We make small electromechanical components, and mould and assemble them in house. Brands of foam model aircraft want a micro RC hobby servo from us for control surfaces, fitted new and sold as a spare.

1. Volume is 300,000 a year. Factory cost, with lead and horn, should stay under US$4.
2. Mass is 4.3 g, without lead, plug, horn and horn screw.
3. It drops into a pocket of 20.5 x 9 mm with a lead slot at one end. Two 1.6 mm screws, 24 mm apart, hold it. It may reach 16.5 mm below the mounting face, 31 mm over its lugs and 27 mm in height without the horn.
4. Stall torque is 0.05 N m at 6 V. It must also hold a steady pushrod load of 1.4 N at 12 mm from the output axis.
5. At 4.8 V, unloaded, it turns 60° in 0.09 s or less.
6. Pulses of 900 to 2100 µs command 120° of travel. Solid stops must lie outside that range.
7. Supply is 4.8 to 6 V from the receiver, with no more than 1.8 W drawn. A control surface blocked for a minute must do no damage.
8. The output takes horns with the 20-tooth, 3.9 mm spline. We supply one horn.
9. The three-core lead is at least 250 mm long. Its plug fits 0.64 mm square pins at 2.54 mm pitch, with plus in the middle. A tug on the lead must not reach its joints.
10. It flies in dry weather at 0 to 40 °C, and is stored in damp sheds.
11. Our presses do not fill ABS walls thinner than 1 mm. Matching distances on two separate mouldings of this size scatter over a band of 0.12 mm, or ±0.06 mm.

## Design

## What the pocket and the motor leave

The pocket allows a body of 20 x 8.4 mm, with 0.25 mm spare at each end and 0.3 mm at each side. With 0.8 mm walls, the inside is 18.4 mm long and 6.8 mm wide. A coreless motor of 6 x 10 mm fits upright. It gives 0.34 N mm at stall and 30,000 rpm at 4.8 V.

I allow 92 % efficiency for each greased mesh. Five meshes at 225:1 then give 0.34 x 225 x 0.92⁵ = 50.4 N mm. Unloaded speed is 30,000 x 6 / 225 = 800°/s, or 0.075 s for 60°. The stall load at the horn's 12 mm hole is 50.4 / 12 = 4.2 N.

## Fitting 225:1 into 18.4 mm

| Choice | Taken | Rejected, and why |
|---|---|---|
| Meshes | Five | Four equal steps need about 3.9:1 each. In a 6.7 mm wheel that means a module near 0.20 at the output, and about 62 MPa at the root, close to acetal's 65 MPa yield; five steps bring that mesh down to 48 MPa |
| Axes | Four in line, two of them shared | Separate axes put 3.32 + 4.07 + 3 x 4.22 = 20 mm between first and last, which is longer than the inside |
| Motor | Upright | Lying down, it needs a crown mesh, set in two directions instead of one |
| Gears | Acetal | Brass is about six times as dense and costs more to cut; both mass and price rule it out |
| Output bearing | Plain bore | A ball race adds a bought part, and the pressure does not call for one |

The tooth pairs are 10:34, 11:43, 10:31, 10:23 and 8:19. The second and fourth gears share a 0.8 mm pin. The third idles on the output's own 1 mm shaft. The first gear has its pinion underneath, which leaves height for the last two meshes.

## Teeth at stall

Root stress is force / (face x module x form factor), with the whole load on one tip and a form factor near 0.4.

| Mesh | Tooth force | Shared face | Module | Root stress |
|---|---|---|---|---|
| Third | 3.7 N | 1.15 mm | 0.20 | 40 MPa |
| Fourth | 8.6 N | 1.7 mm | 0.25 | 50 MPa |
| Fifth | 18.5 N | 3.2 mm | 0.30 | 48 MPa |

At 6 V the motor could draw 6 / 20 = 0.30 A, a quarter more than at 4.8 V. The fourth mesh would then see 63 MPa, close to yield. The controller therefore reads the current on a 0.33 ohm shunt and holds it to 0.24 A.

The output neck is 4 mm across and has about 1.3 mm of full bearing in the cover. Taking moments about the deck bore, its load is (20 x 6.8 + 4.2 x 12.8) / 9.3 = 20.4 N. That is 20.4 / (4 x 1.3) = 3.9 MPa, far below acetal's 65 MPa yield; wear against the glass-filled PBT has to be tested.

## Three case parts, with bores in two of them

The motor and sensor enter from below and the gears from above, so a middle case carries a 1 mm deck between two covers. All four deck bores come from one mould half. This keeps the scatter between mouldings out of the lower bearings.

The upper cover needs its own output bore and pin seats. Round locating holes throughout would fight the 0.12 mm scatter. Its pegs therefore run in slots of 1.1 x 0.81 mm along the gear line, and the first pin's upper seat is a slot too. The main pin's round seat alone sets the cover lengthwise.

The case is PBT with 30 % glass. ABS needs 1 mm walls: a 6.66 mm wheel, 0.15 mm clearance a side and two such walls make 8.96 mm in a 9 mm pocket. Nylon swells in damp storage and would move the centres. Beside the second gear the PBT wall thins to about 0.6 mm.

## Sensing past the gear play

A 210° potentiometer sits under the deck on the output axis. The output gear turns it through a flat on the steel shaft, so play in the train does not separate the reading from the horn. The shaft's collar passes the push of fitting a horn to the deck instead of to the sensor.

A lug on the output gear meets two shoulders in the cover at ±90°, outside the commanded ±60°. It runs outside the bearing ring, so the neck keeps its bearing all round.

## Board, leads and plug

The board lies beside the motor and 1.2 mm under the potentiometer. Four ledges and four ribs hold it. It carries the controller, H-bridge and 3.3 V regulator. Direct solder joints take less room than connectors: three for the lead, three for the sensor and two for the motor's slack leads.

The 280 mm lead leaves just above the floor. A tongue of the middle case squeezes its 0.8 mm cores into a 0.65 mm gap, to keep a tug off the solder.

## Pieces at 300,000 a year

| Pieces | Material | Process | What it asks of the shape |
|---|---|---|---|
| Three case parts | PBT-GF30 | Injection moulding | Draft, no undercuts; bores that must agree in one mould half |
| Pinion, four compound gears, output gear | Acetal | Injection moulding in spark-eroded inserts | Gates on flat faces, sunk in the five larger gears |
| Horn | PA6 | Injection moulding | Flat back on the parting line |
| Two gear pins | Stainless 420 | Cut from wire and ground; main pin headed | Chamfered ends |
| Potentiometer shaft | Stainless 420 | Cold headed, hardened, ground | Collar and flats formed in the blank |
| Control board | FR4 | Etched, assembled in panels, cut out | Two corners notched round the case columns |
| Motor, potentiometer, screws, plug, leads | As supplied | Bought | Seats made to their sizes |

## Assembly and service

1. Press the pinion on the motor and push both up from below. The 2.4 mm hub passes the deck's 2.62 mm bore.
2. Press in the potentiometer, then fit its shaft and the first pin from above.
3. Fit the main pin with the second gear already on it.
4. Grease, then add the first, third, fourth and output gears. A fixture backs the sensor and holds it at neutral.
5. Lower the upper cover over pins and spline, with its pegs in their slots.
6. Solder the motor leads to the board, which already has its lead. Seat it and solder the sensor pins.
7. Close the lower cover and drive two long screws up into the upper cover.
8. Test travel and centring, and pack the horn and its screw loose.

Removing the two screws frees the upper cover for a change of gears. Replacing the sensor means unsoldering the board.

## Check against the brief

| Need | Verdict |
|---|---|
| 1. Volume | Repeat tooling suits it; output rate to be tested |
| 1. Cost | Not costed, to be worked out before the moulds are ordered; acetal gears, plain bearings and direct solder joints serve it |
| 2. Mass | Missed narrowly: estimated at just over 4.4 g, to be weighed; the lower cover, which carries no bearing, must lose at least 0.13 g, of which the third mesh's width takes 0.03 g, through thinner walls, if a moulding trial shows that they fill |
| 3. Fit | Met: 20 x 8.4 mm body in 20.5 x 9 mm, 14.6 mm of 16.5 below the lugs, 28 mm of 31 over them, 24.7 mm of 27 high, 2 mm holes 24 mm apart for the 1.6 mm screws, lead at one end |
| 4. Stall torque | To be tested: 0.0504 N m calculated at 6 V, with almost no margin; a shortfall calls for a higher current limit and stronger teeth |
| 4. Steady load | To be tested: a third of stall gives 1.4 N, with no margin |
| 5. Speed | To be tested: 0.075 s calculated without gear drag or the start at reduced duty, which together may take up to 0.015 s |
| 6. Travel | Stops met, at ±90°; the 120° on command rests on the controller's program, to be tested |
| 7. Power | To be tested: 0.247 A x 6 V = 1.5 W at the limit. At full duty a start would draw about 1.8 W before the limit acts, and a sudden reversal up to 12 / 20.33 x 6 = 3.5 W. The controller therefore starts each move at 80 % duty, for a mean of (0.8 x 6 / 20.33 + 0.007) x 6 = 1.5 W. Before reversing it stops the motor by shorting its leads, which draws nothing from the receiver but costs some response |
| 7. Blocked surface | To be tested: after one second the current drops to 0.1 A, and 0.1² x 20 = 0.2 W |
| 8. Spline and horn | Met: 20 teeth, 3.9 mm |
| 9. Lead and plug | Met: 280 mm against 250, 0.64 mm pins at 2.54 mm pitch, plus in the middle; pull to be tested |
| 10. Climate | To be tested: warm acetal loses strength, and the stall margin is small. Damp storage is not shown: the board has no protective coating yet and needs one |
| 11. Tooling | Missed for the scatter between main pin seat and output bore, to be worked out from trial mouldings; scatter allowed for at the pegs along the gear line, but not across it; ABS's wall limit avoided, but PBT must prove in a trial that it fills 0.6 mm, or the wall must grow outward; gear tools to be proven |

The weak spots are these:

- **Third mesh.** With the end floats at their worst, its shared face falls to 0.95 mm, for 3.7 / (0.95 x 0.2 x 0.4) = 49 MPa at stall. With 0.3 mm less face on both gears, 0.65 mm would be left and the same sum would give 71 MPa, above yield. This and the fourth mesh, at 50 MPa, need a stall test first, also at 40 °C; a mesh that yields must get a wider face.
- **Stop lug.** At the bottom of its float it has 0.45 x 0.72 mm of contact. Stall puts 17.4 / 0.324 = 54 MPa on it, near yield. If it gives way when stalled against the stop, it must be made taller.
- **Shock.** There is no slip clutch, so a knock on the horn can strip a tooth. How hard a knock the teeth bear is still to be worked out, and whether the horn should break first.
- **Play.** I estimate 2° at the output, to be tested.
- **Tools.** Teeth and bores must hold 0.01 mm, and bore positions 0.02 mm. That needs precision inserts. Between cover and deck, ±0.06 mm is three times too much: trial mouldings must show the spread from main pin to output, and above 0.02 mm both output bores must be moulded undersize and bored to place in a jig, at extra cost. Across the gear line the pegs have only 0.01 mm of play, so they and their slots must be matched to the pin seats from the same trials.
- **Low supply.** At 4.8 V the shunt alone cuts stall torque to about 0.0496 N m.

## What holds up moulds and delivery

The model that follows has neither a lighter lower cover nor a cure for the spacing of bores and pegs. Both hold up the production moulds, as does the costing; the board's coating and the controller's program hold up the first delivery.

design.py (build123d, millimetres) builds the pieces and their assembly, and ends with product, the parts list, where each made piece names the folder of its shop programs. Its other words: bodies: what moves as one, the first standing still; joins: how the copies of a body hold; joints: a tree, each at 0 in the pose drawn; stops: copies that meet at the end of a range; couples: gears, screws, belts and cables; cables: drawn only; order: each copy with the way it comes from, and how far; show: about six seconds of the product at work; beside: lies by the product; yearly: how many are made in a year; spec: the ratings, loads, sizes and flows of such a product; drives: what moves each axis; tools: tool points with their payload. Part 1 of 2:

FILE: design.py
"""Sub-micro digital RC servo, 4.3 g class, with its lead, horn and horn screw."""

import math

from build123d import *


# Case. The three case parts are drawn where they stand: base on z = 0, motor end toward +x.
CASE_L, CASE_W, CASE_R = 20, 8.4, 0.7
LOWER_SEAM, UPPER_SEAM = 6.4, 14.6
ROOF, ROOF_LOW, CREASE_X, CREASE_R = 19.2, 17.5, 3.8, 4
EDGE_R, ROOF_BEVEL = 0.4, 0.35
CHEEK_END, CHEEK_STEP = -2.3, 0.1  # the cover is a little wider round the output, and in a band level with the ears
DRAFT, COVER_DRAFT = 0.5, 1.5
WALL, FLOOR = 0.8, 0.8
ROOM_R, FLOOR_R, LEAD_IN, WIDE_LEAD_IN = 0.2, 0.15, 0.1, 0.3
CLEAR = 0.15  # between faces that only pass or back each other, for walls and ribs within 0.1

EAR_T, EAR_SIDE, EAR_TIP, EAR_EDGE_R = 0.9, 12, 14, 0.15
EAR_HOLE_D, EAR_HOLE_PITCH = 2, 24

OUTPUT_X = -5.6
TURRET_D, TURRET_TOP, TURRET_STEP = 8.5, 22.2, 0.05
BOSS_D = 4.6
PAD_L, PAD_W, PAD_H, PAD_X = 2.6, 1.8, 0.7, -0.7
DIMPLE_D, DIMPLE_DEPTH, DIMPLE_X, DIMPLE_PIP_D, PIP_H = 1.1, 0.25, -0.3, 0.5, 0.12  # the cover's pin gate breaks off in the dimple
SIDE_RIB_D, SIDE_RIB_TIP_D = 0.5, 0.2

# Two screws and two pegs, each pair on a diagonal
CORNER_X, CORNER_Y = 8.85, 3.05
COLUMN_R, PEG_COLUMN_R = 0.95, 0.55
SCREW_PLACES = [(-CORNER_X, -CORNER_Y), (CORNER_X, CORNER_Y)]
PEG_PLACES = [(x, -y) for x, y in SCREW_PLACES]
SCREW_D, SCREW_L, SCREW_PITCH = 1, 16.5, 0.25
SCREW_HEAD_D, SCREW_HEAD_H = 1.7, 0.5
SCREW_CLEAR_D, PILOT_D, PILOT_FLOOR = 1.1, 0.85, 0.55
# The upper cover's pegs set it sideways and square, before the gear pins reach their seats. They run in slots along the line of the gears,
# so that the main pin alone sets the cover lengthwise and stays upright however the two mouldings shrink
PEG_D, PEG_L, PEG_PLAY, PEG_SLOT_L, PEG_SLOT_DEPTH = 0.8, 2, 0.01, 1.1, 3
LOWER_PEG_D, LOWER_PEG_HOLE_D = 0.95, 1.06  # the lower cover carries no bearing, so its pegs are an easy fit

# Gear train, 225 : 1. Precision inserts and ground core pins hold teeth and bores within 0.01, and the bores' places, the seats
# and the heights of the stack within 0.02. With plays and places at their worst, every contact ratio stays over 1
MAIN_CENTRES = 4.22
MESHES = [  # module, teeth of pinion and wheel, profile shift of the pinion, dedendum in modules, tip diameters of pinion and wheel, centre distance
    (0.15, 10, 34, 0.35, 1.35, 1.9, 5.34, 3.32),
    (0.15, 11, 43, 0.35, 1.35, 2.06, 6.66, 4.07),
    (0.2, 10, 31, 0.4, 1.2, 2.54, 6.66, MAIN_CENTRES),
    (0.25, 10, 23, 0.45, 1.1, 3.2, 6.18, MAIN_CENTRES),
    (0.3, 8, 19, 0.45, 1.15, 3.22, 6.36, MAIN_CENTRES),
]
MODULES, PINION_TEETH, WHEEL_TEETH, PINION_SHIFTS, DEDENDA, PINION_TIP_D, WHEEL_TIP_D, CENTRES = zip(*MESHES)
PRESSURE_ANGLE = 20
CENTRE_PLAY, BORE_PLAY = 0.02, 0.02  # the teeth have no other backlash; with the neck's play the output has about 2 degrees
GATES, GATE_R, GATE_DIMPLE_D, GATE_D = 3, 1.7, 0.8, 0.35  # a ring of pin gates, sunk in each wheel's flat face
GATE_RELIEF = 0.2  # a recess of the deck under the second gear's gates, so that a pip of 0.5 still runs clear
OUTPUT_GATE_R = 1.9  # outside the pinion that runs under the output gear
STEPS = [wheel / pinion for pinion, wheel in zip(PINION_TEETH, WHEEL_TEETH)]
RATIO = math.prod(STEPS)
MAIN_PIN_X = OUTPUT_X + MAIN_CENTRES
FIRST_PIN_X = MAIN_PIN_X + CENTRES[1]
MOTOR_X = FIRST_PIN_X + CENTRES[0]
AXLES_X = [MOTOR_X, FIRST_PIN_X, MAIN_PIN_X, OUTPUT_X, MAIN_PIN_X, OUTPUT_X]  # pinion, gears 1 to 4, output

# Levels of the five wheels. The first gear has its pinion below. Every gear bears on a boss or a steel collar, with 0.1 or 0.15 of end float,
# and wheels that overlap stay 0.1 apart or more at the ends of it
WHEEL_Z = [13.95, 12.9, 13.95, 15.45, 17.4]
WHEEL_FACE = [0.8, 0.8, 1.2, 1.7, 3.2]
GEAR_H = [1.85, 2.2, 3.4, 5.2]  # gears 1 to 4, wheel and pinion together
FACE_GAP, LIFT = 0.05, 0.1  # at each boss and collar, and under the cover
DECK_UNDER, DECK_TOP = 11.7, 12.7
BOSS_TOP, FIRST_GEAR_TOP, STACK_TOP = WHEEL_Z[1] - FACE_GAP, WHEEL_Z[0] + WHEEL_FACE[0], WHEEL_Z[3] + GEAR_H[3]
CEILING = STACK_TOP + LIFT

# Pins, each shut in between two blind seats. The main pin's collar parts the second gear from the fourth
PIN_D, PRESS, PIN_SLIP, PIN_CHAMFER = 0.8, 0.03, 0.01, 0.1
PIN_PRESS = 0.008  # a light press, as the filled PBT bears only 1 % of strain; the seats' floors hold the pins endwise
FIRST_PIN_Z, FIRST_PIN_L = 11.85, 4.2
FIRST_SEAT_L = 1  # the first pin's upper seat is a slot, whose flanks take the driving force; along it the deck holds the pin, against 0.4 N
MAIN_PIN_Z, MAIN_PIN_L = 11.5, 10.3
PIN_COLLAR_D, PIN_COLLAR_FROM, PIN_COLLAR_TO = 1.3, WHEEL_Z[1] + GEAR_H[1] + FACE_GAP - MAIN_PIN_Z, WHEEL_Z[3] - FACE_GAP - MAIN_PIN_Z
FIRST_BOSS_D, THRUST_BOSS_D, POST_OFFSET, SEAT_FLOOR = 1.35, 2, 0.25, 0.5
MOTOR_PINION_Z, MOTOR_PINION_FACE, MOTOR_PINION_BORE, MOTOR_HUB_D, MOTOR_HUB_H = 12.7, 1.05, 0.79, 2.4, 1

# Output: 20-tooth 3.9 mm spline of the sub-micro class
SPLINE_TEETH, SPLINE_D, SPLINE_ROOT_D, SHAFT_TIP = 20, 3.9, 3.55, 24.7
NECK_D, NECK_PLAY, COLLAR_D = 4, 0.04, 4.8
HORN_PILOT_D, HORN_PILOT_DEPTH = 1.2, 3.9
TRAVEL = 90
BEARING_RING_D = 4.9  # the lug runs outside this ring, so the neck has its whole bearing all round
LUG_ANGLE, LUG_R, LUG_TOP, LUG_GAP = 30, 3.25, 21.25, 0.08

# Potentiometer shaft: a flat at each end, and a collar that passes a push on the output to the deck
SHAFT_D, SHAFT_Z, SHAFT_TOP, SHAFT_CHAMFER = 1, 9.9, 20.2, 0.1
SHAFT_L = SHAFT_TOP - SHAFT_Z
SHAFT_COLLAR_D, SHAFT_COLLAR_FROM, SHAFT_COLLAR_TO = 1.5, DECK_TOP + FACE_GAP - SHAFT_Z, WHEEL_Z[2] - FACE_GAP - SHAFT_Z
FLAT_DEPTH, LOWER_FLAT_L, UPPER_FLAT_L, RAMP_L, SHAFT_GRIP_L = 0.2, 1.7, 2, 0.6, 1.3

# Potentiometer: its key is a tight fit, and its three short pins stand on the board with their shoulders
POT_D, POT_H, POT_ROTOR_D, POT_ROTOR_SINK, POT_FLOOR, POT_WINDOW_D = 6.2, 2.6, 3, 0.3, 0.3, 2
POT_KEY_W, POT_KEY_L, POT_KEY_H = 1, 0.5, 1.2
POT_PIN_PITCH, POT_PIN_X, POT_PIN_L, POT_PIN_D, POT_SHOULDER_D, POT_STANDOFF = 1.25, -2, 1.2, 0.4, 0.9, 1.2

# Coreless motor 0610
MOTOR_D, MOTOR_L, MOTOR_NOSE_D, MOTOR_NOSE_H = 6, 10, 2.6, 0.5
MOTOR_SHAFT_D, MOTOR_SHAFT_OUT, MOTOR_LEAD_Y, MOTOR_CAP_SINK = 0.8, 3.1, 1.2, 0.4
KNURL_D, KNURL_L, KNURL_RIDGES, KNURL_DEPTH = 0.86, 0.8, 12, 0.06
MOTOR_RPM, MOTOR_OHMS, MOTOR_STALL_NMM = 30000, 20, 0.34  # at 4.8 V
MESH_EFFICIENCY = 0.92  # teeth and bores greased
# Motor and potentiometer are gripped across the case only. The partitions stand under the pins' seats, and a press on them would tilt the pins
SEAT_PRESS, SEAT_RIB_W, SEAT_CORNER, MOTOR_SEAT_L, MOTOR_PARTITION_L = 0.04, 0.9, 0.15, 5, 3
MOTOR_STOP_W, MOTOR_STOP_L, MOTOR_STOP_PITCH = 0.6, 1.8, 1.8

# Control board: it lies beside the motor in the mouth of the middle case, on four ledges, and four ribs of the lower cover back it
BOARD_FROM, BOARD_TO, BOARD_W, BOARD_T = -9, 2.85, 6.4, 0.8
BOARD_TOP = DECK_UNDER - POT_H - POT_STANDOFF
BOARD_Z = BOARD_TOP - BOARD_T
BOARD_NOTCH_R, BOARD_CORNER_R = COLUMN_R + CLEAR, 0.1
LEDGES_X, BACK_RIBS_X, LEDGE_L, LEDGE_Y = (-7.6, 0.6), (OUTPUT_X, 0.6), 1, 2.8
LEAD_PADS = [(-6, y) for y in (-1.05, 0, 1.05)]  # signal, plus, ground
POT_PADS = [(OUTPUT_X + POT_PIN_X, k * POT_PIN_PITCH) for k in (-1, 0, 1)]  # 3.3 V, wiper, ground
MOTOR_PADS = [(1.9, y) for y in (-2.2, 2.2)]
WIRE_HOLE_D, POT_HOLE_D, WIRE_D, WIRE_BEND_R, WIRE_LOOP_X = 0.5, 0.7, 0.35, 1.3, -2.5

# Lead, 280 mm long, and its JR plug for 0.64 mm square pins at 2.54 mm pitch
CORE_D = 0.8
NOTCH_W, NOTCH_LEAN = 3.1, 3  # the notch narrows from the seam to 2.5 at the lead, as the mould's halves shut along its edges
LEAD_SQUEEZE, DOVETAIL, TONGUE_PLAY = 0.15, 20, 0.2
PLUG_L, PLUG_W, PLUG_T, PLUG_GRIP_L, PLUG_PITCH, PLUG_CHAMFER = 14, 7.8, 2.7, 4.8, 2.54, 0.7
CONTACT_W, CONTACT_L, PLUG_PIN, PLUG_NOSE = 1.6, 11, 0.64, 0.8
CONTACT_X = PLUG_L - PLUG_NOSE - CONTACT_L
LEAD_RUN = [(-18, -0.2), (-30, -0.3), (-49, -0.2), (-67, -1.6), (-78, -2.6), (-98, -2.6), (-120, -4)]
FOLD_X, BEND_R = -142, 2.8
PLUG_X, PLUG_Y = -7, 5.7

HUB_D, HUB_H, HORN_T = 5.3, 3.1, 1.1
HORN_ROOT_W, HORN_TIP_W = 3.5, 2.8
HORN_HOLE_D, HORN_HOLE_FIRST, HORN_HOLE_PITCH, HORN_HOLES = 1, 7, 2.5, 3
HORN_REACH = HORN_HOLE_FIRST + (HORN_HOLES - 1) * HORN_HOLE_PITCH
HORN_SOCKET_DEPTH, HORN_CLEAR_D = 2.3, 1.7
HORN_GRIP = 0.02  # the socket is this much tight on the spline, a side
HORN_SCREW_D, HORN_SCREW_L, HORN_SCREW_PITCH = 1.6, 4, 0.5
HORN_WASHER_D, HORN_WASHER_T, HORN_HEAD_D, HORN_HEAD_H = 3.8, 0.3, 2.7, 1.2

ON_BASE = (Align.CENTER, Align.CENTER, Align.MIN)
HANGING = (Align.CENTER, Align.CENTER, Align.MAX)
UP, DOWN = [0, 0, 1], [0, 0, -1]


def level(z):
    return Plane.XY.offset(z)


def under(z):
    return Plane((0, 0, z), x_dir=(1, 0, 0), z_dir=(0, 0, -1))


def polar(radius, angle):
    return radius * math.cos(math.radians(angle)), radius * math.sin(math.radians(angle))


def lean(height, angle):
    return height * math.tan(math.radians(angle))


def drafted(outline, start, end, angle=DRAFT):
    """The outline at height start, drawn to height end and narrowing on the way."""
    way = (0, 0, math.copysign(1, end - start))
    with BuildPart() as prism:
        extrude(level(start) * outline, abs(end - start), dir=way)
        draft([f for f in prism.faces() if abs(f.normal_at().Z) < 0.5], Plane((0, 0, start), z_dir=way), angle)
    return prism.part


def lead_in(diameter, upward, depth=LEAD_IN):
    """Eases the mouth of a hole that runs up or down from the current places."""
    Cone(diameter / 2 + depth / 2, diameter / 2, depth, rotation=(0 if upward else 180, 0, 0), align=ON_BASE, mode=Mode.SUBTRACT)


def gate_dimple(diameter, pip_d, upward):
    """A recess at the current places, with the pip that a pin gate leaves well under the face."""
    turn = (0 if upward else 180, 0, 0)
    Cone(diameter / 2, diameter / 2 - 0.1, DIMPLE_DEPTH, rotation=turn, align=ON_BASE, mode=Mode.SUBTRACT)
    with Locations((0, 0, DIMPLE_DEPTH if upward else -DIMPLE_DEPTH)):
        Cylinder(pip_d / 2, PIP_H, rotation=turn, align=HANGING)


def pinion_tip_r(mesh):
    return PINION_TIP_D[mesh] / 2


def wheel_tip_r(mesh):
    return WHEEL_TIP_D[mesh] / 2


def involute(angle):
    return math.tan(angle) - angle


def wheel_shift(mesh):
    """The wheel's profile shift that suits the centre distance."""
    alpha, teeth = math.radians(PRESSURE_ANGLE), PINION_TEETH[mesh] + WHEEL_TEETH[mesh]
    working = math.acos(MODULES[mesh] * teeth / 2 * math.cos(alpha) / (CENTRES[mesh] - CENTRE_PLAY))
    return (involute(working) - involute(alpha)) * teeth / (2 * math.tan(alpha)) - PINION_SHIFTS[mesh]


def gear_outline(module, teeth, shift, dedendum, tip_r):
    """Involute teeth with rounded roots, one of them on +x."""
    alpha = math.radians(PRESSURE_ANGLE)
    base_r, root_r = module * teeth / 2 * math.cos(alpha), module * (teeth / 2 + shift - dedendum)
    foot_r = max(base_r, root_r + 0.25 * module)
    thickness = math.pi / 2 + 2 * shift * math.tan(alpha)

    def half_angle(radius):
        roll = math.acos(min(base_r / radius, 1))
        return math.degrees(thickness / teeth + involute(alpha) - involute(roll))

    flank = [(r, half_angle(r)) for r in (foot_r, (foot_r + tip_r) / 2, tip_r)]
    pitch = 360 / teeth
    rising, falling = [polar(r, -a) for r, a in flank], [polar(r, a) for r, a in reversed(flank)]
    with BuildLine() as tooth:
        ThreePointArc(*rising)
        Line(rising[-1], falling[0])
        ThreePointArc(*falling)
        ThreePointArc(falling[-1], polar(root_r, pitch / 2), polar(foot_r, pitch - flank[0][1]))
    with BuildSketch() as outline:
        make_face([edge.rotate(Axis.Z, k * pitch) for k in range(teeth) for edge in tooth.edges()])
    return outline.sketch


def pinion_outline(mesh):
    return gear_outline(MODULES[mesh], PINION_TEETH[mesh], PINION_SHIFTS[mesh], DEDENDA[mesh], pinion_tip_r(mesh))


def wheel_outline(mesh):
    return gear_outline(MODULES[mesh], WHEEL_TEETH[mesh], wheel_shift(mesh), DEDENDA[mesh], wheel_tip_r(mesh))


def spline_outline(grow=0.0):
    pitch, points = 360 / SPLINE_TEETH, []
    for k in range(SPLINE_TEETH):
        points += [polar(SPLINE_D / 2 + grow, (k + side * 0.1) * pitch) for side in (-1, 1)]
        points += [polar(SPLINE_ROOT_D / 2 + grow, (k + 0.5 + side * 0.1) * pitch) for side in (-1, 1)]
    with BuildSketch() as outline:
        Polygon(*points, align=None)
    return outline.sketch


def sector(radius, angle, inner_r=0.0):
    """A sector about -x."""
    with BuildSketch() as outline:
        with BuildLine():
            arc = CenterArc((0, 0), radius, 180 - angle / 2, angle)
            Polyline(arc @ 1, (0, 0), arc @ 0)
        make_face()
        if inner_r:
            Circle(inner_r, mode=Mode.SUBTRACT)
    return outline.sketch


def socket_flat(mouth, end):
    """What makes a round bore a D socket: a flat toward +x, led in by a ramp that turns the shaft into line."""
    face, back = SHAFT_D / 2 - FLAT_DEPTH, SHAFT_D / 2 + 0.05
    with BuildPart() as flat:
        with BuildSketch(Plane.XZ):
            Polygon((back, mouth), (back, end), (face, end), (face, mouth + math.copysign(RAMP_L, end - mouth)), align=None)
        extrude(amount=back, both=True)
    return flat.part


def case_outline(inset=0.0):
    with BuildSketch() as outline:
        RectangleRounded(CASE_L - 2 * inset, CASE_W - 2 * inset, CASE_R - inset)
    return outline.sketch


def corner_blocks(radius, places):
    """Blocks that fill the case's corners and reach this radius past the screws and pegs."""
    with BuildSketch() as blocks:
        with Locations(*[(x + math.copysign(CASE_R + 1, x), y + math.copysign(CASE_R + 1, y)) for x, y in places]):
            RectangleRounded(2 * (radius + CASE_R + 1), 2 * (radius + CASE_R + 1), radius)
    return blocks.sketch


def room_outline(screw_r, peg_r, inset=0.0):
    """The inside of the case, between the corner columns of screws and pegs."""
    columns = [corner_blocks(radius, places) for radius, places in ((screw_r, SCREW_PLACES), (peg_r, PEG_PLACES)) if radius]
    length, width = CASE_L - 2 * (WALL + inset), CASE_W - 2 * (WALL + inset)
    with BuildSketch() as outline:
        Rectangle(length, width)
        add(columns, mode=Mode.SUBTRACT)
        fillet([v for v in outline.vertices() if math.isclose(abs(v.X), length / 2) or math.isclose(abs(v.Y), width / 2)], ROOM_R)
    return outline.sketch


def case_room(screw_r, peg_r, start, end):
    """The room of a case part, from its open end to its rounded floor."""
    prism = drafted(room_outline(screw_r, peg_r), start, end)
    with BuildPart() as room:
        add(prism)
        fillet(room.edges().group_by(Axis.Z)[-1 if end > start else 0], FLOOR_R)
    return room.part


def notch_wedge(width, bottom, overrun=0.0):
    """The lead's notch through the end wall, or the tongue in it: a dovetail that widens inward and up to the seam."""
    corners = [(-CASE_L / 2 + depth, width / 2 + lean(depth, DOVETAIL)) for depth in (-overrun, WALL + overrun)]
    with BuildPart() as wedge:
        with BuildSketch(under(LOWER_SEAM)):
            Polygon(*[(x, -y) for x, y in corners], *reversed(corners), align=None)
        extrude(amount=LOWER_SEAM - bottom)
        draft(wedge.faces().filter_by(Axis.X), under(LOWER_SEAM), DRAFT)
        draft([f for f in wedge.faces() if abs(f.normal_at().Y) > 0.5], under(LOWER_SEAM), NOTCH_LEAN)
    return wedge.part


def roof_height(x):
    return ROOF - max(x - CREASE_X, 0) * (ROOF - ROOF_LOW) / (CASE_L / 2 - CREASE_X)


def below_roof(drop=0.0):
    """All that lies under the roof's line, lowered by drop."""
    with BuildPart() as block:
        with BuildSketch(Plane.XZ) as side:
            Polygon((-EAR_TIP, 0), (EAR_TIP, 0), *[(x, roof_height(x) - drop) for x in (EAR_TIP, CREASE_X, -EAR_TIP)], align=None)
            fillet(side.vertices().sort_by_distance((CREASE_X, ROOF))[0], CREASE_R - drop)
        extrude(amount=CASE_W, both=True)
    return block.part


def roof_rim(edges, above):
    """The edges round the roof, without the two that cross it at the crease."""
    return [e for e in edges if e.bounding_box().min.Z > above and math.hypot(e.center().X - CREASE_X, e.center().Y) > 1]


def cover_prism(inset):
    return drafted(case_outline(inset), UPPER_SEAM, TURRET_TOP, COVER_DRAFT)


def cover_hood(inset):
    prism, roof = cover_prism(inset), below_roof()
    with BuildPart() as hood:
        add(prism)
        add(roof, mode=Mode.INTERSECT)
        chamfer(roof_rim(hood.edges(), ROOF_LOW - 0.1), ROOF_BEVEL)
    return hood.part


def cover_turret():
    """The round turret, with the case's sides as its flats, and the small boss."""
    prism, foot = cover_prism(0), ROOF - 2 * EDGE_R
    with BuildPart() as turret:
        for x, diameter in ((OUTPUT_X, TURRET_D), (MAIN_PIN_X, BOSS_D)):
            with BuildPart() as drum:
                with Locations((x, 0, foot)):
                    Cone(diameter / 2, diameter / 2 - lean(TURRET_TOP - foot, DRAFT), TURRET_TOP - foot, align=ON_BASE)
                fillet(drum.edges().group_by(Axis.Z)[-1], EDGE_R / 2)
        with BuildPart(mode=Mode.INTERSECT) as sides:
            add(prism)
            fillet(sides.edges().group_by(Axis.Z)[-1].filter_by(Axis.X), EDGE_R / 3)
    return turret.part


def cover_ears():
    """One plate with an arched ear at each end. Between them its edge shows as a band along the cover's sides."""
    with BuildSketch() as outline:
        with BuildLine():
            ends = [ThreePointArc((way * EAR_SIDE, -way * CASE_W / 2), (way * EAR_TIP, 0), (way * EAR_SIDE, way * CASE_W / 2)) for way in (1, -1)]
            Line(ends[0] @ 1, ends[1] @ 0)
            Line(ends[1] @ 1, ends[0] @ 0)
        make_face()
    plate = drafted(outline.sketch, UPPER_SEAM, UPPER_SEAM + EAR_T, COVER_DRAFT)
    with BuildPart() as ears:
        add(plate)
        fillet([e for e in ears.edges().group_by(Axis.Z)[-1] if e.geom_type != GeomType.LINE], EAR_EDGE_R)
    return ears.part


def wheel_pocket(x, radius, mouth, end):
    """Widens a room round a gear, from the seam up or down."""
    with Locations((x, 0, mouth)):
        depth = abs(end - mouth)
        Cone(radius + CLEAR + lean(depth, DRAFT), radius + CLEAR, depth, rotation=(0 if end > mouth else 180, 0, 0), align=ON_BASE)


def cover_room():
    """The gear chamber: under the roof, out round the large wheels and up into the turret."""
    roof, chamber = below_roof(WALL), drafted(room_outline(COLUMN_R, PEG_COLUMN_R, CHEEK_STEP), UPPER_SEAM, ROOF)
    recess = sector(wheel_tip_r(4) + CLEAR, 2 * TRAVEL + LUG_ANGLE, BEARING_RING_D / 2)
    with BuildPart() as room:
        add(chamber)
        add(roof, mode=Mode.INTERSECT)
        fillet(roof_rim(room.edges(), ROOF_LOW - 2 * WALL), FLOOR_R)
        for x, radius, top in (
            (OUTPUT_X, wheel_tip_r(2), WHEEL_Z[3] + CLEAR),
            (OUTPUT_X, wheel_tip_r(4), CEILING),
            (MAIN_PIN_X, pinion_tip_r(4), CEILING),
        ):
            wheel_pocket(x, radius, UPPER_SEAM, top)
        extrude(Pos(OUTPUT_X, 0, CEILING) * recess, LUG_TOP + LIFT + FACE_GAP - CEILING)  # its two end faces are the stops
    return room.part


def make_upper_cover():
    hood, cheek, turret, room, roof = cover_hood(CHEEK_STEP), cover_hood(0), cover_turret(), cover_room(), below_roof(WALL / 2)
    ears, post_z = cover_ears(), FIRST_GEAR_TOP + LIFT
    with BuildPart() as cover:
        add(cheek)
        split(bisect_by=Plane.YZ.offset(CHEEK_END), keep=Keep.BOTTOM)
        add(hood)
        add(turret)
        with Locations((OUTPUT_X - TURRET_D / 2, 0, TURRET_TOP - TURRET_STEP)):
            Box(TURRET_D, TURRET_D + 1, 1, align=ON_BASE, mode=Mode.SUBTRACT)

        # Ears
        add(ears)
        with Locations(*[(side * EAR_HOLE_PITCH / 2, 0, UPPER_SEAM) for side in (-1, 1)]):
            Cylinder(EAR_HOLE_D / 2, EAR_T, align=ON_BASE, mode=Mode.SUBTRACT)

        # Pad over the main pin's seat, and the tapered rib on each side
        with BuildSketch(level(TURRET_TOP)):
            with Locations((PAD_X, 0)):
                SlotOverall(PAD_L, PAD_W)
        extrude(amount=PAD_H, taper=2 * COVER_DRAFT)
        fillet(cover.edges().group_by(Axis.Z)[-1], EDGE_R / 2)
        with Locations((DIMPLE_X, 0, TURRET_TOP + PAD_H)):
            gate_dimple(DIMPLE_D, DIMPLE_PIP_D, upward=False)
        rib_h = TURRET_TOP - EDGE_R - UPPER_SEAM
        with Locations(*[(OUTPUT_X, side * (CASE_W / 2 - SIDE_RIB_D / 4), UPPER_SEAM) for side in (-1, 1)]):
            Cone(SIDE_RIB_D / 2, SIDE_RIB_TIP_D / 2, rib_h, align=ON_BASE)

        # Gear chamber, and the post that holds the first pin and keeps its gear down
        add(room, mode=Mode.SUBTRACT)
        with BuildPart():
            with Locations((FIRST_PIN_X + POST_OFFSET, 0, post_z)):
                Cone(THRUST_BOSS_D / 2, THRUST_BOSS_D / 2 + lean(ROOF - post_z, DRAFT), ROOF - post_z, align=ON_BASE)
            add(roof, mode=Mode.INTERSECT)
        with Locations((OUTPUT_X, 0, CEILING)):
            Cylinder((NECK_D + NECK_PLAY) / 2, TURRET_TOP - CEILING, align=ON_BASE, mode=Mode.SUBTRACT)
            lead_in(NECK_D + NECK_PLAY, upward=True)
        with Locations((MAIN_PIN_X, 0, CEILING)):
            Cylinder((PIN_D + PIN_SLIP) / 2, MAIN_PIN_Z + MAIN_PIN_L + CLEAR - CEILING, align=ON_BASE, mode=Mode.SUBTRACT)
        with BuildSketch(level(post_z)):
            with Locations((FIRST_PIN_X, 0)):
                SlotOverall(FIRST_SEAT_L, PIN_D + PIN_SLIP)
        extrude(amount=FIRST_PIN_Z + FIRST_PIN_L + CLEAR - post_z, mode=Mode.SUBTRACT)
        with Locations((MAIN_PIN_X, 0, CEILING), (FIRST_PIN_X, 0, post_z)):
            lead_in(PIN_D + PIN_SLIP, upward=True, depth=WIDE_LEAD_IN)

        # Pilot holes and pegs
        for x, y in SCREW_PLACES:
            with Locations((x, y, UPPER_SEAM)):
                Cylinder(PILOT_D / 2, roof_height(x) - PILOT_FLOOR - UPPER_SEAM, align=ON_BASE, mode=Mode.SUBTRACT)
                lead_in(PILOT_D, upward=True)
        with Locations(*[(x, y, UPPER_SEAM) for x, y in PEG_PLACES]):
            Cylinder(PEG_D / 2, PEG_L, align=HANGING)
        chamfer(cover.edges().group_by(Axis.Z)[0], 0.2)
    return cover.part


def seat_bore(diameter, length, press=0.0):
    """The room of a round part that is pushed up against the deck, with a lead-in."""
    grip_r = (diameter - press) / 2
    with BuildPart() as bore:
        with Locations((0, 0, DECK_UNDER)):
            Cylinder(grip_r, length, align=HANGING)
        chamfer(bore.edges().group_by(Axis.Z)[-1], SEAT_CORNER)
        with Locations((0, 0, DECK_UNDER - length)):
            Cone(grip_r + WIDE_LEAD_IN, grip_r, 2 * WIDE_LEAD_IN, align=ON_BASE)
    return bore.part


def seat_ribs(x, diameter, length, angles, press=0.0):
    """Ribs under the deck that guide a round part, or grip it with a press."""
    bore = seat_bore(diameter, length, press)
    with BuildPart() as ribs:
        for angle in angles:
            with BuildSketch(under(DECK_UNDER)):
                with Locations(Location((x, 0), angle) * Pos((diameter - press) / 2 + WALL / 4, 0)):
                    Rectangle(WALL, SEAT_RIB_W)
            extrude(amount=length, taper=DRAFT)
        with Locations((x, 0)):
            add(bore, mode=Mode.SUBTRACT)
    return ribs.part


def edge_ribs(places_x, outer, start, end):
    """Pairs of ribs on the side walls that bear on the board's edges."""
    inner = LEDGE_Y - lean(abs(end - start), DRAFT)
    with BuildPart() as ribs:
        with BuildSketch(level(start) if end > start else under(start)):
            with Locations(*[(x, side * (inner + outer) / 2) for x in places_x for side in (-1, 1)]):
                Rectangle(LEDGE_L, outer - inner)
        extrude(amount=abs(end - start), taper=DRAFT)
    return ribs.part


def make_middle_case():
    shell, room = drafted(case_outline(), LOWER_SEAM, UPPER_SEAM), case_room(0, COLUMN_R, LOWER_SEAM, DECK_UNDER)
    tray = case_room(COLUMN_R, COLUMN_R, UPPER_SEAM, DECK_TOP)
    motor_seat = [seat_ribs(MOTOR_X, MOTOR_D, MOTOR_SEAT_L, (90, 270), SEAT_PRESS), seat_ribs(MOTOR_X, MOTOR_D, MOTOR_SEAT_L, (0,))]
    pot_seat = [seat_ribs(OUTPUT_X, POT_D, POT_H, (90, 270), SEAT_PRESS), seat_ribs(OUTPUT_X, POT_D, POT_H, (180,))]
    partitions = [(MOTOR_X, -1, MOTOR_D, MOTOR_PARTITION_L), (OUTPUT_X, 1, POT_D, POT_H)]
    bores = [Pos(x, 0) * seat_bore(diameter, depth) for x, _, diameter, depth in partitions]
    ledges = edge_ribs(LEDGES_X, (CASE_W - WALL) / 2, DECK_UNDER, BOARD_TOP)
    tongue = notch_wedge(NOTCH_W - TONGUE_PLAY, FLOOR + CORE_D - LEAD_SQUEEZE)
    with BuildPart() as case:
        add(shell)
        add([room, tray], mode=Mode.SUBTRACT)
        with BuildPart(mode=Mode.SUBTRACT):
            for stage in (1, 2):
                wheel_pocket(AXLES_X[stage + 1], wheel_tip_r(stage), UPPER_SEAM, DECK_TOP)
        with Locations((MAIN_PIN_X, 0, DECK_TOP)):
            relief_r = GATE_R + GATE_DIMPLE_D / 2
            Cone(relief_r, relief_r + GATE_RELIEF, GATE_RELIEF, align=HANGING, mode=Mode.SUBTRACT)

        # Motor and potentiometer are each guided by a partition and an end rib, and gripped by two side ribs; a slot grips the potentiometer's key
        for (x, way, diameter, depth), bore in zip(partitions, bores):
            with BuildPart():
                with BuildSketch(under(DECK_UNDER)):
                    with Locations((x + way * (diameter / 2 + WALL / 2 - SEAT_CORNER), 0)):
                        Rectangle(WALL + SEAT_CORNER, CASE_W - WALL)
                extrude(amount=depth, taper=DRAFT)
                add(bore, mode=Mode.SUBTRACT)
        add(motor_seat)
        add(pot_seat)
        with Locations((OUTPUT_X, 0, DECK_UNDER - POT_H)):
            Box(POT_D / 2 + 2 * WALL, POT_KEY_W - PRESS, POT_KEY_H + CLEAR, align=(Align.MIN, Align.CENTER, Align.MIN), mode=Mode.SUBTRACT)

        # Bosses of the deck. All four bores come from one mould half, and the last one centres the motor by its nose
        for x, diameter, bottom in ((FIRST_PIN_X, FIRST_BOSS_D, DECK_TOP), (MAIN_PIN_X, THRUST_BOSS_D, MAIN_PIN_Z - SEAT_FLOOR)):
            with Locations((x, 0, bottom)):
                Cylinder(diameter / 2, BOSS_TOP - bottom, align=ON_BASE)
        for x, diameter, bottom, mouth in (
            (FIRST_PIN_X, PIN_D - PIN_PRESS, FIRST_PIN_Z, BOSS_TOP),
            (MAIN_PIN_X, PIN_D - PIN_PRESS, MAIN_PIN_Z, BOSS_TOP),
            (OUTPUT_X, SHAFT_D + BORE_PLAY, DECK_UNDER, DECK_TOP),
            (MOTOR_X, MOTOR_NOSE_D + BORE_PLAY, DECK_UNDER, DECK_TOP),
        ):
            with Locations((x, 0, mouth)):
                Cylinder(diameter / 2, mouth - bottom, align=HANGING, mode=Mode.SUBTRACT)
                lead_in(diameter, upward=False)

        # Slots for the upper pegs, over the holes for the lower ones. Under the deck the screws run in open grooves of the corners
        with BuildSketch(level(UPPER_SEAM)):
            with Locations(*PEG_PLACES):
                SlotOverall(PEG_SLOT_L, PEG_D + PEG_PLAY)
        extrude(amount=-PEG_SLOT_DEPTH, mode=Mode.SUBTRACT)
        with Locations(*[(x, y, LOWER_SEAM) for x, y in PEG_PLACES]):
            Cylinder(LOWER_PEG_HOLE_D / 2, UPPER_SEAM - PEG_SLOT_DEPTH - LOWER_SEAM, align=ON_BASE, mode=Mode.SUBTRACT)
        with Locations(*[(x, y, DECK_UNDER) for x, y in SCREW_PLACES]):
            Cylinder(SCREW_CLEAR_D / 2, UPPER_SEAM - DECK_UNDER, align=ON_BASE, mode=Mode.SUBTRACT)
            Cone(SCREW_CLEAR_D / 2 + lean(DECK_UNDER - LOWER_SEAM, DRAFT), SCREW_CLEAR_D / 2, DECK_UNDER - LOWER_SEAM, align=HANGING, mode=Mode.SUBTRACT)

        # The eased side walls pilot the board onto its ledges, and a tongue squeezes the lead in its notch
        add(ledges)
        with BuildSketch(level(LOWER_SEAM)):
            with Locations((OUTPUT_X - LEDGE_L, 0)):
                Rectangle(BOARD_TO + LEDGE_L - OUTPUT_X, CASE_W - 2 * WALL + WIDE_LEAD_IN, align=(Align.MIN, Align.CENTER))
        extrude(amount=2 * WIDE_LEAD_IN, taper=25, mode=Mode.SUBTRACT)
        add(tongue)
    return case.part


def make_lower_cover():
    shell, room = drafted(case_outline(), LOWER_SEAM, 0), case_room(COLUMN_R, PEG_COLUMN_R, LOWER_SEAM, FLOOR)
    head_notches = corner_blocks(SCREW_HEAD_D / 2 + 0.1, SCREW_PLACES)
    notch = notch_wedge(NOTCH_W, FLOOR, WALL / 4)
    ribs = edge_ribs(BACK_RIBS_X, (CASE_W - WALL) / 2, FLOOR, BOARD_Z - FACE_GAP)
    with BuildPart() as cover:
        add(shell)
        fillet(cover.edges().group_by(Axis.Z)[0], EDGE_R)
        add(room, mode=Mode.SUBTRACT)
        extrude(head_notches, SCREW_HEAD_H, mode=Mode.SUBTRACT)
        with Locations(*SCREW_PLACES):
            Cylinder(SCREW_CLEAR_D / 2, LOWER_SEAM, align=ON_BASE, mode=Mode.SUBTRACT)

        # Notch for the lead, ribs that reach into the middle case and back the board, two that keep the motor in its seat, and pegs
        add(notch, mode=Mode.SUBTRACT)
        add(ribs)
        with Locations(*[(0, side * (CASE_W / 2 - LIFT), LOWER_SEAM) for side in (-1, 1)]):
            Box(CASE_L, 2 * WALL, BOARD_T, align=ON_BASE, mode=Mode.SUBTRACT)
        with BuildSketch(level(FLOOR)):
            with Locations(*[((CASE_L - WALL) / 2, side * MOTOR_STOP_PITCH / 2) for side in (-1, 1)]):
                Rectangle(MOTOR_STOP_L, MOTOR_STOP_W, align=(Align.MAX, Align.CENTER))
        extrude(amount=DECK_UNDER - MOTOR_L - CLEAR - FLOOR)
        with Locations(*[(x, y, LOWER_SEAM) for x, y in PEG_PLACES]):
            Cylinder(LOWER_PEG_D / 2, PEG_L, align=ON_BASE)
        chamfer(cover.edges().group_by(Axis.Z)[-1], 0.2)
    return cover.part


def make_motor_pinion():
    """The shaft's knurl bites into the hub; the thin rim under the teeth is only centred."""
    teeth = pinion_outline(0)
    with BuildPart() as pinion:
        Cylinder(MOTOR_HUB_D / 2, MOTOR_HUB_H, align=ON_BASE)
        extrude(level(MOTOR_HUB_H) * teeth, MOTOR_PINION_FACE)
        Cylinder(MOTOR_PINION_BORE / 2, MOTOR_HUB_H + MOTOR_PINION_FACE, align=ON_BASE, mode=Mode.SUBTRACT)
        lead_in(MOTOR_PINION_BORE, upward=True)
    return pinion.part


def compound_gear(stage, axle_d):
    """The wheel of one mesh with the pinion of the next on it."""
    wheel, pinion = wheel_outline(stage), pinion_outline(stage + 1)
    with BuildPart() as gear:
        extrude(wheel, WHEEL_FACE[stage])
        extrude(level(WHEEL_FACE[stage]) * pinion, GEAR_H[stage] - WHEEL_FACE[stage])
        Cylinder((axle_d + BORE_PLAY) / 2, GEAR_H[stage], align=ON_BASE, mode=Mode.SUBTRACT)
        lead_in(axle_d + BORE_PLAY, upward=True)
        with PolarLocations(GATE_R, GATES):
            gate_dimple(GATE_DIMPLE_D, GATE_D, upward=True)
    return gear.part


def make_first_gear():
    return compound_gear(0, PIN_D)


def make_second_gear():
    return compound_gear(1, PIN_D)


def make_third_gear():
    return compound_gear(2, SHAFT_D)


def make_fourth_gear():
    return compound_gear(3, PIN_D)


def make_output_gear():
    teeth, spline, base = wheel_outline(4), spline_outline(), WHEEL_Z[4]
    lug_foot, lug = sector(LUG_R, LUG_ANGLE), sector(LUG_R, LUG_ANGLE, BEARING_RING_D / 2 + LUG_GAP)
    socket_depth = SHAFT_TOP - base
    flat = socket_flat(socket_depth - SHAFT_GRIP_L - RAMP_L, socket_depth)
    with BuildPart() as gear:
        extrude(teeth, WHEEL_FACE[4])
        Cylinder(COLLAR_D / 2, STACK_TOP - base, align=ON_BASE)
        Cylinder(NECK_D / 2, TURRET_TOP - base, align=ON_BASE)
        extrude(level(TURRET_TOP - base) * spline, SHAFT_TIP - TURRET_TOP)
        with Locations((0, 0, SHAFT_TIP - base)):
            Cone(SPLINE_ROOT_D / 2 + SHAFT_TIP, SPLINE_ROOT_D / 2 - 0.05, SHAFT_TIP, align=HANGING, mode=Mode.INTERSECT)  # lead-in for the horn
            Cylinder(HORN_PILOT_D / 2, HORN_PILOT_DEPTH, align=HANGING, mode=Mode.SUBTRACT)
            lead_in(HORN_PILOT_D, upward=False)

        # Stop lug, on the teeth that never come into mesh
        extrude(lug_foot, WHEEL_FACE[4])
        extrude(level(WHEEL_FACE[4]) * lug, LUG_TOP - base - WHEEL_FACE[4])

        # The shaft slides freely until the ramp has clocked its flat, and only then is gripped
        Cylinder((SHAFT_D - PRESS) / 2, socket_depth, align=ON_BASE, mode=Mode.SUBTRACT)
        Cylinder((SHAFT_D + PIN_SLIP) / 2, socket_depth - SHAFT_GRIP_L, align=ON_BASE, mode=Mode.SUBTRACT)
        add(flat)
        lead_in(SHAFT_D + PIN_SLIP, upward=True, depth=WIDE_LEAD_IN)
        with PolarLocations(OUTPUT_GATE_R, GATES):
            gate_dimple(GATE_DIMPLE_D, GATE_D, upward=True)
    return gear.part


def gear_pin(length):
    with BuildPart() as pin:
        Cylinder(PIN_D / 2, length, align=ON_BASE)
        chamfer(pin.edges().filter_by(GeomType.CIRCLE), PIN_CHAMFER)
    return pin.part


def make_first_pin():
    return gear_pin(FIRST_PIN_L)


def make_main_pin():
    shank = gear_pin(MAIN_PIN_L)
    with BuildPart() as pin:
        add(shank)
        with Locations((0, 0, PIN_COLLAR_FROM)):
            Cylinder(PIN_COLLAR_D / 2, PIN_COLLAR_TO - PIN_COLLAR_FROM, align=ON_BASE)
    return pin.part


def make_potentiometer_shaft():
    """The third gear runs on it and rests on the collar."""
    with BuildPart() as shaft:
        Cylinder(SHAFT_D / 2, SHAFT_L, align=ON_BASE)
        chamfer(shaft.edges().filter_by(GeomType.CIRCLE), SHAFT_CHAMFER)
        with Locations((0, 0, SHAFT_COLLAR_FROM)):
            Cylinder(SHAFT_COLLAR_D / 2, SHAFT_COLLAR_TO - SHAFT_COLLAR_FROM, align=ON_BASE)
        for start, run in ((0, LOWER_FLAT_L), (SHAFT_L - UPPER_FLAT_L, UPPER_FLAT_L)):
            with Locations((SHAFT_D - FLAT_DEPTH, 0, start)):
                Box(SHAFT_D, SHAFT_D, run, align=ON_BASE, mode=Mode.SUBTRACT)
    return shaft.part


def make_potentiometer_body():
    """The top face lies on z = 0; a key on +x, and three solder pins and a window to the rotor below."""
    with BuildPart() as body:
        Cylinder(POT_D / 2, POT_H, align=HANGING)
        chamfer(body.edges().group_by(Axis.Z)[-1], 0.2)
        with BuildPart() as key:
            with Locations((0, 0, -POT_H)):
                Box(POT_D / 2 + POT_KEY_L, POT_KEY_W, POT_KEY_H, align=(Align.MIN, Align.CENTER, Align.MIN))
            chamfer(key.edges().group_by(Axis.Z)[-1].filter_by(Axis.X), WIDE_LEAD_IN)
        Cylinder((POT_ROTOR_D + BORE_PLAY) / 2, POT_H - POT_FLOOR, align=HANGING, mode=Mode.SUBTRACT)
        Cylinder(POT_WINDOW_D / 2, POT_H, align=HANGING, mode=Mode.SUBTRACT)
        with Locations(*[(x - OUTPUT_X, y, -POT_H) for x, y in POT_PADS]):
            Cylinder(POT_SHOULDER_D / 2, POT_STANDOFF, align=HANGING)
            Cylinder(POT_PIN_D / 2, POT_STANDOFF + POT_PIN_L, align=HANGING)
        chamfer(body.edges().group_by(Axis.Z)[0], POT_PIN_D / 3)
    return body.part


def make_potentiometer_rotor():
    """Its sprung D socket runs right through; it holds the shaft without play and lets it float endwise. The spring is left out"""
    height = POT_H - POT_ROTOR_SINK - POT_FLOOR - FACE_GAP
    flat = socket_flat(-POT_ROTOR_SINK, -POT_ROTOR_SINK - height)
    with BuildPart() as rotor:
        with Locations((0, 0, -POT_ROTOR_SINK)):
            Cylinder(POT_ROTOR_D / 2, height, align=HANGING)
            Cylinder(SHAFT_D / 2, height, align=HANGING, mode=Mode.SUBTRACT)
        add(flat)
        with Locations((0, 0, -POT_ROTOR_SINK)):
            lead_in(SHAFT_D, upward=False, depth=WIDE_LEAD_IN)
    return rotor.part


def make_motor_can():
    """The front face lies on z = 0."""
    with BuildPart() as can:
        Cylinder(MOTOR_D / 2, MOTOR_L, align=HANGING)
        fillet(can.edges().group_by(Axis.Z)[-1], 0.4)
        Cylinder(MOTOR_NOSE_D / 2, MOTOR_NOSE_H, align=ON_BASE)
        chamfer(can.edges().group_by(Axis.Z)[-1], LEAD_IN)
        with Locations((0, 0, -MOTOR_L)):
            Cylinder(MOTOR_D / 2 - 0.5, MOTOR_CAP_SINK, align=ON_BASE, mode=Mode.SUBTRACT)
        with Locations((0, 0, MOTOR_NOSE_H)):
            Hole(MOTOR_SHAFT_D / 2 + 0.02, MOTOR_L - 1)
    return can.part


def make_motor_shaft():
    with BuildPart() as shaft:
        with Locations((0, 0, MOTOR_SHAFT_OUT)):
            Cylinder(MOTOR_SHAFT_D / 2, MOTOR_SHAFT_OUT + MOTOR_L - 2.05, align=HANGING)
        chamfer(shaft.edges().group_by(Axis.Z)[-1], 0.1)
        with BuildSketch(level(MOTOR_PINION_Z + LEAD_IN - DECK_UNDER)):
            with PolarLocations(KNURL_D / 2 - KNURL_DEPTH, KNURL_RIDGES):
                RegularPolygon(KNURL_DEPTH, 4)
        extrude(amount=KNURL_L)  # raised straight knurl under the pinion's hub
    return shaft.part


def board_outline():
    notches = corner_blocks(BOARD_NOTCH_R, SCREW_PLACES + PEG_PLACES)
    with BuildSketch() as outline:
        with Locations((BOARD_FROM, 0)):
            Rectangle(BOARD_TO - BOARD_FROM, BOARD_W, align=(Align.MIN, Align.CENTER))
        add(notches, mode=Mode.SUBTRACT)
        fillet([v for v in outline.vertices() if math.isclose(v.X, BOARD_FROM) or math.isclose(abs(v.Y), BOARD_W / 2)], BOARD_CORNER_R)
    return outline.sketch


def make_control_board():
    outline = board_outline()
    with BuildPart() as board:
        extrude(outline, BOARD_T)
        for places, diameter in ((LEAD_PADS + MOTOR_PADS, WIRE_HOLE_D), (POT_PADS, POT_HOLE_D)):
            with Locations(*places):
                Cylinder(diameter / 2, BOARD_T, align=ON_BASE, mode=Mode.SUBTRACT)
    return board.part


def cross_head_screw(diameter, length, head_d, head_h, washer_d=0.0, washer_t=0.0):
    """A pointed thread-forming screw; the head bears on z = 0."""
    with BuildPart() as screw:
        Cylinder(head_d / 2, head_h, align=ON_BASE)
        fillet(screw.edges().group_by(Axis.Z)[-1], head_h / 2)
        if washer_d:
            Cylinder(washer_d / 2, washer_t, align=ON_BASE)
        with Locations((0, 0, head_h)):
            for turn in (0, 90):
                Box(0.6 * head_d, 0.15 * head_d, 0.6 * head_h, rotation=(0, 0, turn), align=HANGING, mode=Mode.SUBTRACT)
        point = length / 3 if washer_d else diameter / 5
        Cylinder(diameter / 2, length - point, align=HANGING)
        with Locations((0, 0, -length)):
            Cone(diameter / 10 if washer_d else diameter / 3, diameter / 2, point, align=ON_BASE)
    return screw.part


def make_case_screw():
    return cross_head_screw(SCREW_D, SCREW_L, SCREW_HEAD_D, SCREW_HEAD_H)


def make_horn_screw():
    return cross_head_screw(HORN_SCREW_D, HORN_SCREW_L, HORN_HEAD_D, HORN_HEAD_H, HORN_WASHER_D, HORN_WASHER_T)


def make_horn():
    """Drawn socket up; the socket takes the 20-tooth 3.9 mm spline."""
    socket, reach = spline_outline(-HORN_GRIP), HORN_REACH + 0.3
    with BuildPart() as horn:
        with BuildSketch():
            Polygon((0, -HORN_ROOT_W / 2), (reach, -HORN_TIP_W / 2), (reach, HORN_TIP_W / 2), (0, HORN_ROOT_W / 2), align=None)
            with Locations((reach, 0)):
                Circle(HORN_TIP_W / 2)
        extrude(amount=HORN_T)
        Cone(HUB_D / 2 + lean(HUB_H, 2 * DRAFT), HUB_D / 2, HUB_H, align=ON_BASE)
        fillet(horn.edges().group_by(Axis.Z)[-1], 0.2)
        extrude(level(HUB_H - HORN_SOCKET_DEPTH) * socket, HORN_SOCKET_DEPTH, mode=Mode.SUBTRACT)
        with Locations((0, 0, HUB_H)):
            Cone(SPLINE_ROOT_D / 2 - 0.05, SPLINE_D / 2 + 0.05, WIDE_LEAD_IN, align=HANGING, mode=Mode.SUBTRACT)
        Cylinder(HORN_CLEAR_D / 2, HUB_H, align=ON_BASE, mode=Mode.SUBTRACT)
        with Locations(*[(HORN_HOLE_FIRST + k * HORN_HOLE_PITCH, 0) for k in range(HORN_HOLES)]):
            Cylinder(HORN_HOLE_D / 2, HORN_T, align=ON_BASE, mode=Mode.SUBTRACT)
    return horn.part


def make_plug_housing():
    """Wires enter at x = 0. Two bevels along the nose key it in the receiver."""
    with BuildPart() as plug:
        with BuildSketch(Plane.YZ) as nose:
            Rectangle(PLUG_W - 0.2, PLUG_T - 0.2)
            chamfer(nose.vertices().group_by(Axis.Y)[0], PLUG_CHAMFER)
        extrude(amount=PLUG_L)
        Box(PLUG_GRIP_L, PLUG_W, PLUG_T, align=(Align.MIN, Align.CENTER, Align.CENTER))
        with GridLocations(0, PLUG_PITCH, 1, 3):
            Box(PLUG_L - PLUG_NOSE, CONTACT_W, CONTACT_W, align=(Align.MIN, Align.CENTER, Align.CENTER), mode=Mode.SUBTRACT)
            Box(PLUG_L, PLUG_PIN + 0.3, PLUG_PIN + 0.3, align=(Align.MIN, Align.CENTER, Align.CENTER), mode=Mode.SUBTRACT)
            with Locations((PLUG_L / 2 + 1, 0, 0)):
                Box(2, CONTACT_W - 0.4, PLUG_T, align=ON_BASE, mode=Mode.SUBTRACT)  # latch windows
    return plug.part


def make_plug_contact():
    """A crimp barrel at x = 0, and a box socket."""
    with BuildPart() as contact:
        with BuildSketch(Plane.YZ):
            Circle(CORE_D / 2 + 0.2)
        extrude(amount=CONTACT_L / 2)
        with BuildSketch(Plane.YZ.offset(CONTACT_L / 2)):
            Rectangle(CONTACT_W, CONTACT_W)
        extrude(amount=CONTACT_L / 2)
        with BuildSketch(Plane.YZ.offset(CONTACT_L / 2 + 0.3)):
            Rectangle(PLUG_PIN, PLUG_PIN)
        extrude(amount=CONTACT_L / 2, mode=Mode.SUBTRACT)
    return contact.part


def gear_angles():
    """How far the motor pinion, gears 1 to 4 and the output gear are turned, so that all teeth mesh."""
    angles = [0.0]
    for mesh in reversed(range(len(MESHES))):
        toward = 0 if AXLES_X[mesh] > AXLES_X[mesh + 1] else 180
        angles.insert(0, (toward + 180 + 180 / PINION_TEETH[mesh] - (angles[0] - toward) * STEPS[mesh]) % 360)
    return angles

def lead_core(k):
    """Core -1, 0 or 1 of the flat lead: from its pad down to the floor, through the notch, out, back and into its contact."""
    side, upper, lower, last_y = k * CORE_D, FLOOR + CORE_D / 2, CORE_D / 2, LEAD_RUN[-1][1]
    contact_z, turn_r = PLUG_W / 2 + k * PLUG_PITCH, BEND_R + CORE_D - side
    out, back = [-1, 0, 0], [1, 0, 0]
    pad_x, pad_y = LEAD_PADS[k + 1]
    way = [([pad_x, pad_y, BOARD_Z], DOWN), ([pad_x, side, upper + BEND_R], DOWN)]
    way += [([x, side, upper], out) for x in (pad_x - BEND_R, -CASE_L / 2 - 1)]
    way += [([x, y + side, upper], out) for x, y in LEAD_RUN]
    way += [([FOLD_X, last_y + side, lower + 2 * BEND_R], out), ([FOLD_X - BEND_R, last_y + side, lower + BEND_R], [0, 0, -1]), ([FOLD_X, last_y + side, lower], back)]
    way += [([x, y + side + CORE_D / 3, lower], back) for x, y in reversed(LEAD_RUN)]
    way += [([LEAD_RUN[0][0] + 1.5 + turn_r, side + turn_r - 0.6, (lower + contact_z) / 2], [0.4, 1, contact_z / 6])]
    way += [([PLUG_X - 0.5, PLUG_Y, contact_z], back), ([PLUG_X + CONTACT_X, PLUG_Y, contact_z], back)]
    return [["case", point, direction] for point, direction in way]


def motor_lead(pad):
    """From the motor's end cap along the floor, round a slack loop and up into its plated hole; 22 mm long."""
    (x, y), low, radius = pad, FLOOR + WIRE_D / 2 + 0.02, WIRE_BEND_R
    cap_y, high, out, back = math.copysign(MOTOR_LEAD_Y, y), low + 2 * radius, [-1, 0, 0], [1, 0, 0]
    way = [([MOTOR_X, cap_y, DECK_UNDER - MOTOR_L + MOTOR_CAP_SINK], DOWN), ([MOTOR_X - radius, cap_y, low], out)]
    way += [([WIRE_LOOP_X, y, low], out), ([WIRE_LOOP_X - radius, y, low + radius], UP), ([WIRE_LOOP_X, y, high], back)]
    way += [([x - radius, y, high], back), ([x, y, high + radius], UP), ([x, y, BOARD_Z], UP)]
    return [["case", point, direction] for point, direction in way]


GEARS_Z = [MOTOR_PINION_Z, FIRST_GEAR_TOP, *WHEEL_Z[1:]]
GEAR_PLACES = [Location((x, 0, z), (0, 0, angle)) for x, z, angle in zip(AXLES_X, GEARS_Z, gear_angles())]
MOTOR_PLACE, POT_PLACE = Location((MOTOR_X, 0, DECK_UNDER)), Location((OUTPUT_X, 0, DECK_UNDER))
PLUG_PLACE = Location((PLUG_X, PLUG_Y, PLUG_W / 2), (-90, 0, 0))

if __name__ == "__main__":
    case_screw, contact = make_case_screw(), make_plug_contact()
    assembly = Compound(children=[
        Location() * make_middle_case(),  # Middle case-1
        Location() * make_upper_cover(),  # Upper cover-1
        Location() * make_lower_cover(),  # Lower cover-1
        *[Location((x, y, SCREW_HEAD_H), (180, 0, 0)) * case_screw for x, y in SCREW_PLACES],  # Case screw
        MOTOR_PLACE * make_motor_can(),  # Motor can-1
        MOTOR_PLACE * make_motor_shaft(),  # Motor shaft-1
        GEAR_PLACES[0] * make_motor_pinion(),  # Motor pinion-1
        GEAR_PLACES[1] * Rot(180, 0, 0) * make_first_gear(),  # First gear-1
        GEAR_PLACES[2] * make_second_gear(),  # Second gear-1
        GEAR_PLACES[3] * make_third_gear(),  # Third gear-1
        GEAR_PLACES[4] * make_fourth_gear(),  # Fourth gear-1
        GEAR_PLACES[5] * make_output_gear(),  # Output gear-1
        Location((FIRST_PIN_X, 0, FIRST_PIN_Z)) * make_first_pin(),  # First pin-1
        Location((MAIN_PIN_X, 0, MAIN_PIN_Z)) * make_main_pin(),  # Main pin-1
        Location((OUTPUT_X, 0, SHAFT_Z)) * make_potentiometer_shaft(),  # Potentiometer shaft-1
        POT_PLACE * make_potentiometer_body(),  # Potentiometer body-1
        POT_PLACE * make_potentiometer_rotor(),  # Potentiometer rotor-1
        Location((0, 0, BOARD_Z)) * make_control_board(),  # Control board-1
        PLUG_PLACE * make_plug_housing(),  # Plug housing-1
        *[PLUG_PLACE * Location((CONTACT_X, k * PLUG_PITCH, 0)) * contact for k in (-1, 0, 1)],  # Plug contact
        Location((-11.5, 8.5, 0), (0, 0, 4)) * make_horn(),  # Horn-1
        Location((4.5, 9.1, HORN_HEAD_H), (180, 0, 0)) * make_horn_screw(),  # Horn screw-1
    ])

MOTOR = "coreless motor 6 x 10, knurled shaft 0.8, 4.8 to 6 V, 30000 rpm, stall 0.24 A and 0.34 mN m at 4.8 V"
POTENTIOMETER = "servo potentiometer 6.2 mm, 5k linear, 210 deg, shouldered solder pins, hollow rotor with a sprung D socket for a 1 mm shaft"
PLUG = "JR servo plug, 3 ways, 2.54 mm pitch, 3 A"
STALL_NM = MOTOR_STALL_NMM / 1000 * RATIO * MESH_EFFICIENCY ** len(MESHES)
TRAIN = ["motor", "first gear", "second gear", "third gear", "fourth gear", "output"]
TRAIN_COPIES = ["Motor pinion-1", "First gear-1", "Second gear-1", "Third gear-1", "Fourth gear-1", "Output gear-1"]

product = {
    "name": "Sub-micro digital RC servo, 4.3 g",
    "yearly": 300000,
    "pieces": {
        # The case is black glass-filled PBT, which neither swells nor lets its seats creep; ABS needs thicker walls than the gears leave room for
        "Upper cover": {"folder": "upper_cover", "material": "PBT-GF30", "finish": "black plastic"},
        "Middle case": {"folder": "middle_case", "material": "PBT-GF30", "finish": "black plastic"},
        "Lower cover": {"folder": "lower_cover", "material": "PBT-GF30", "finish": "black plastic"},
        "Motor pinion": {"folder": "motor_pinion", "material": "acetal (POM)", "finish": "white plastic"},
        "First gear": {"folder": "first_gear", "material": "acetal (POM)", "finish": "white plastic"},
        "Second gear": {"folder": "second_gear", "material": "acetal (POM)", "finish": "white plastic"},
        "Third gear": {"folder": "third_gear", "material": "acetal (POM)", "finish": "white plastic"},
        "Fourth gear": {"folder": "fourth_gear", "material": "acetal (POM)", "finish": "white plastic"},
        "Output gear": {"folder": "output_gear", "material": "acetal (POM)", "finish": "white plastic"},
        "Horn": {"folder": "horn", "material": "PA6", "finish": "white plastic"},
        "First pin": {"folder": "first_pin", "material": "stainless steel 420", "finish": "steel"},
        "Main pin": {"folder": "main_pin", "material": "stainless steel 420", "finish": "steel"},
        "Potentiometer shaft": {"folder": "potentiometer_shaft", "material": "stainless steel 420", "finish": "steel"},
        "Control board": {"folder": "control_board", "material": "FR4", "finish": "green"},
        "Motor can": {"bought": MOTOR, "material": "steel, nickel plated", "finish": "nickel", "grams": 1.2},
        "Motor shaft": {"bought": MOTOR, "material": "stainless steel", "finish": "steel", "grams": 0.04},
        "Potentiometer body": {"bought": POTENTIOMETER, "material": "plastic, carbon track", "finish": "black plastic", "grams": 0.22},
        "Potentiometer rotor": {"bought": POTENTIOMETER, "material": "plastic, bronze wiper", "finish": "white plastic", "grams": 0.03},
        "Case screw": {"bought": "thread-forming micro screw 1 x 16.5, pan head, cross recess PH000", "material": "steel", "finish": "nickel", "grams": 0.09,
                       "threads": [{"male": True, "d": SCREW_D, "pitch": -SCREW_PITCH, "from": [0, 0, 3 - SCREW_L], "to": [0, 0, -SCREW_L]}]},
        "Horn screw": {"bought": "thread-forming screw 1.6 x 4, washer head, cross recess PH00", "material": "steel", "finish": "nickel", "grams": 0.09,
                       "threads": [{"male": True, "d": HORN_SCREW_D, "pitch": -HORN_SCREW_PITCH, "from": [0, 0, 0], "to": [0, 0, -HORN_SCREW_L]}]},
        "Plug housing": {"bought": PLUG, "material": "PA66", "finish": "black plastic", "grams": 0.2},
        "Plug contact": {"bought": PLUG, "material": "phosphor bronze, gold plated", "finish": "gold", "grams": 0.06},
    },
    "bodies": {
        "case": ["Middle case-1"],
        "output": ["Output gear-1", "Potentiometer shaft-1", "Potentiometer rotor-1"],
        "motor": ["Motor shaft-1", "Motor pinion-1"],
        **{name: [copy] for name, copy in zip(TRAIN[1:5], TRAIN_COPIES[1:5])},
    },
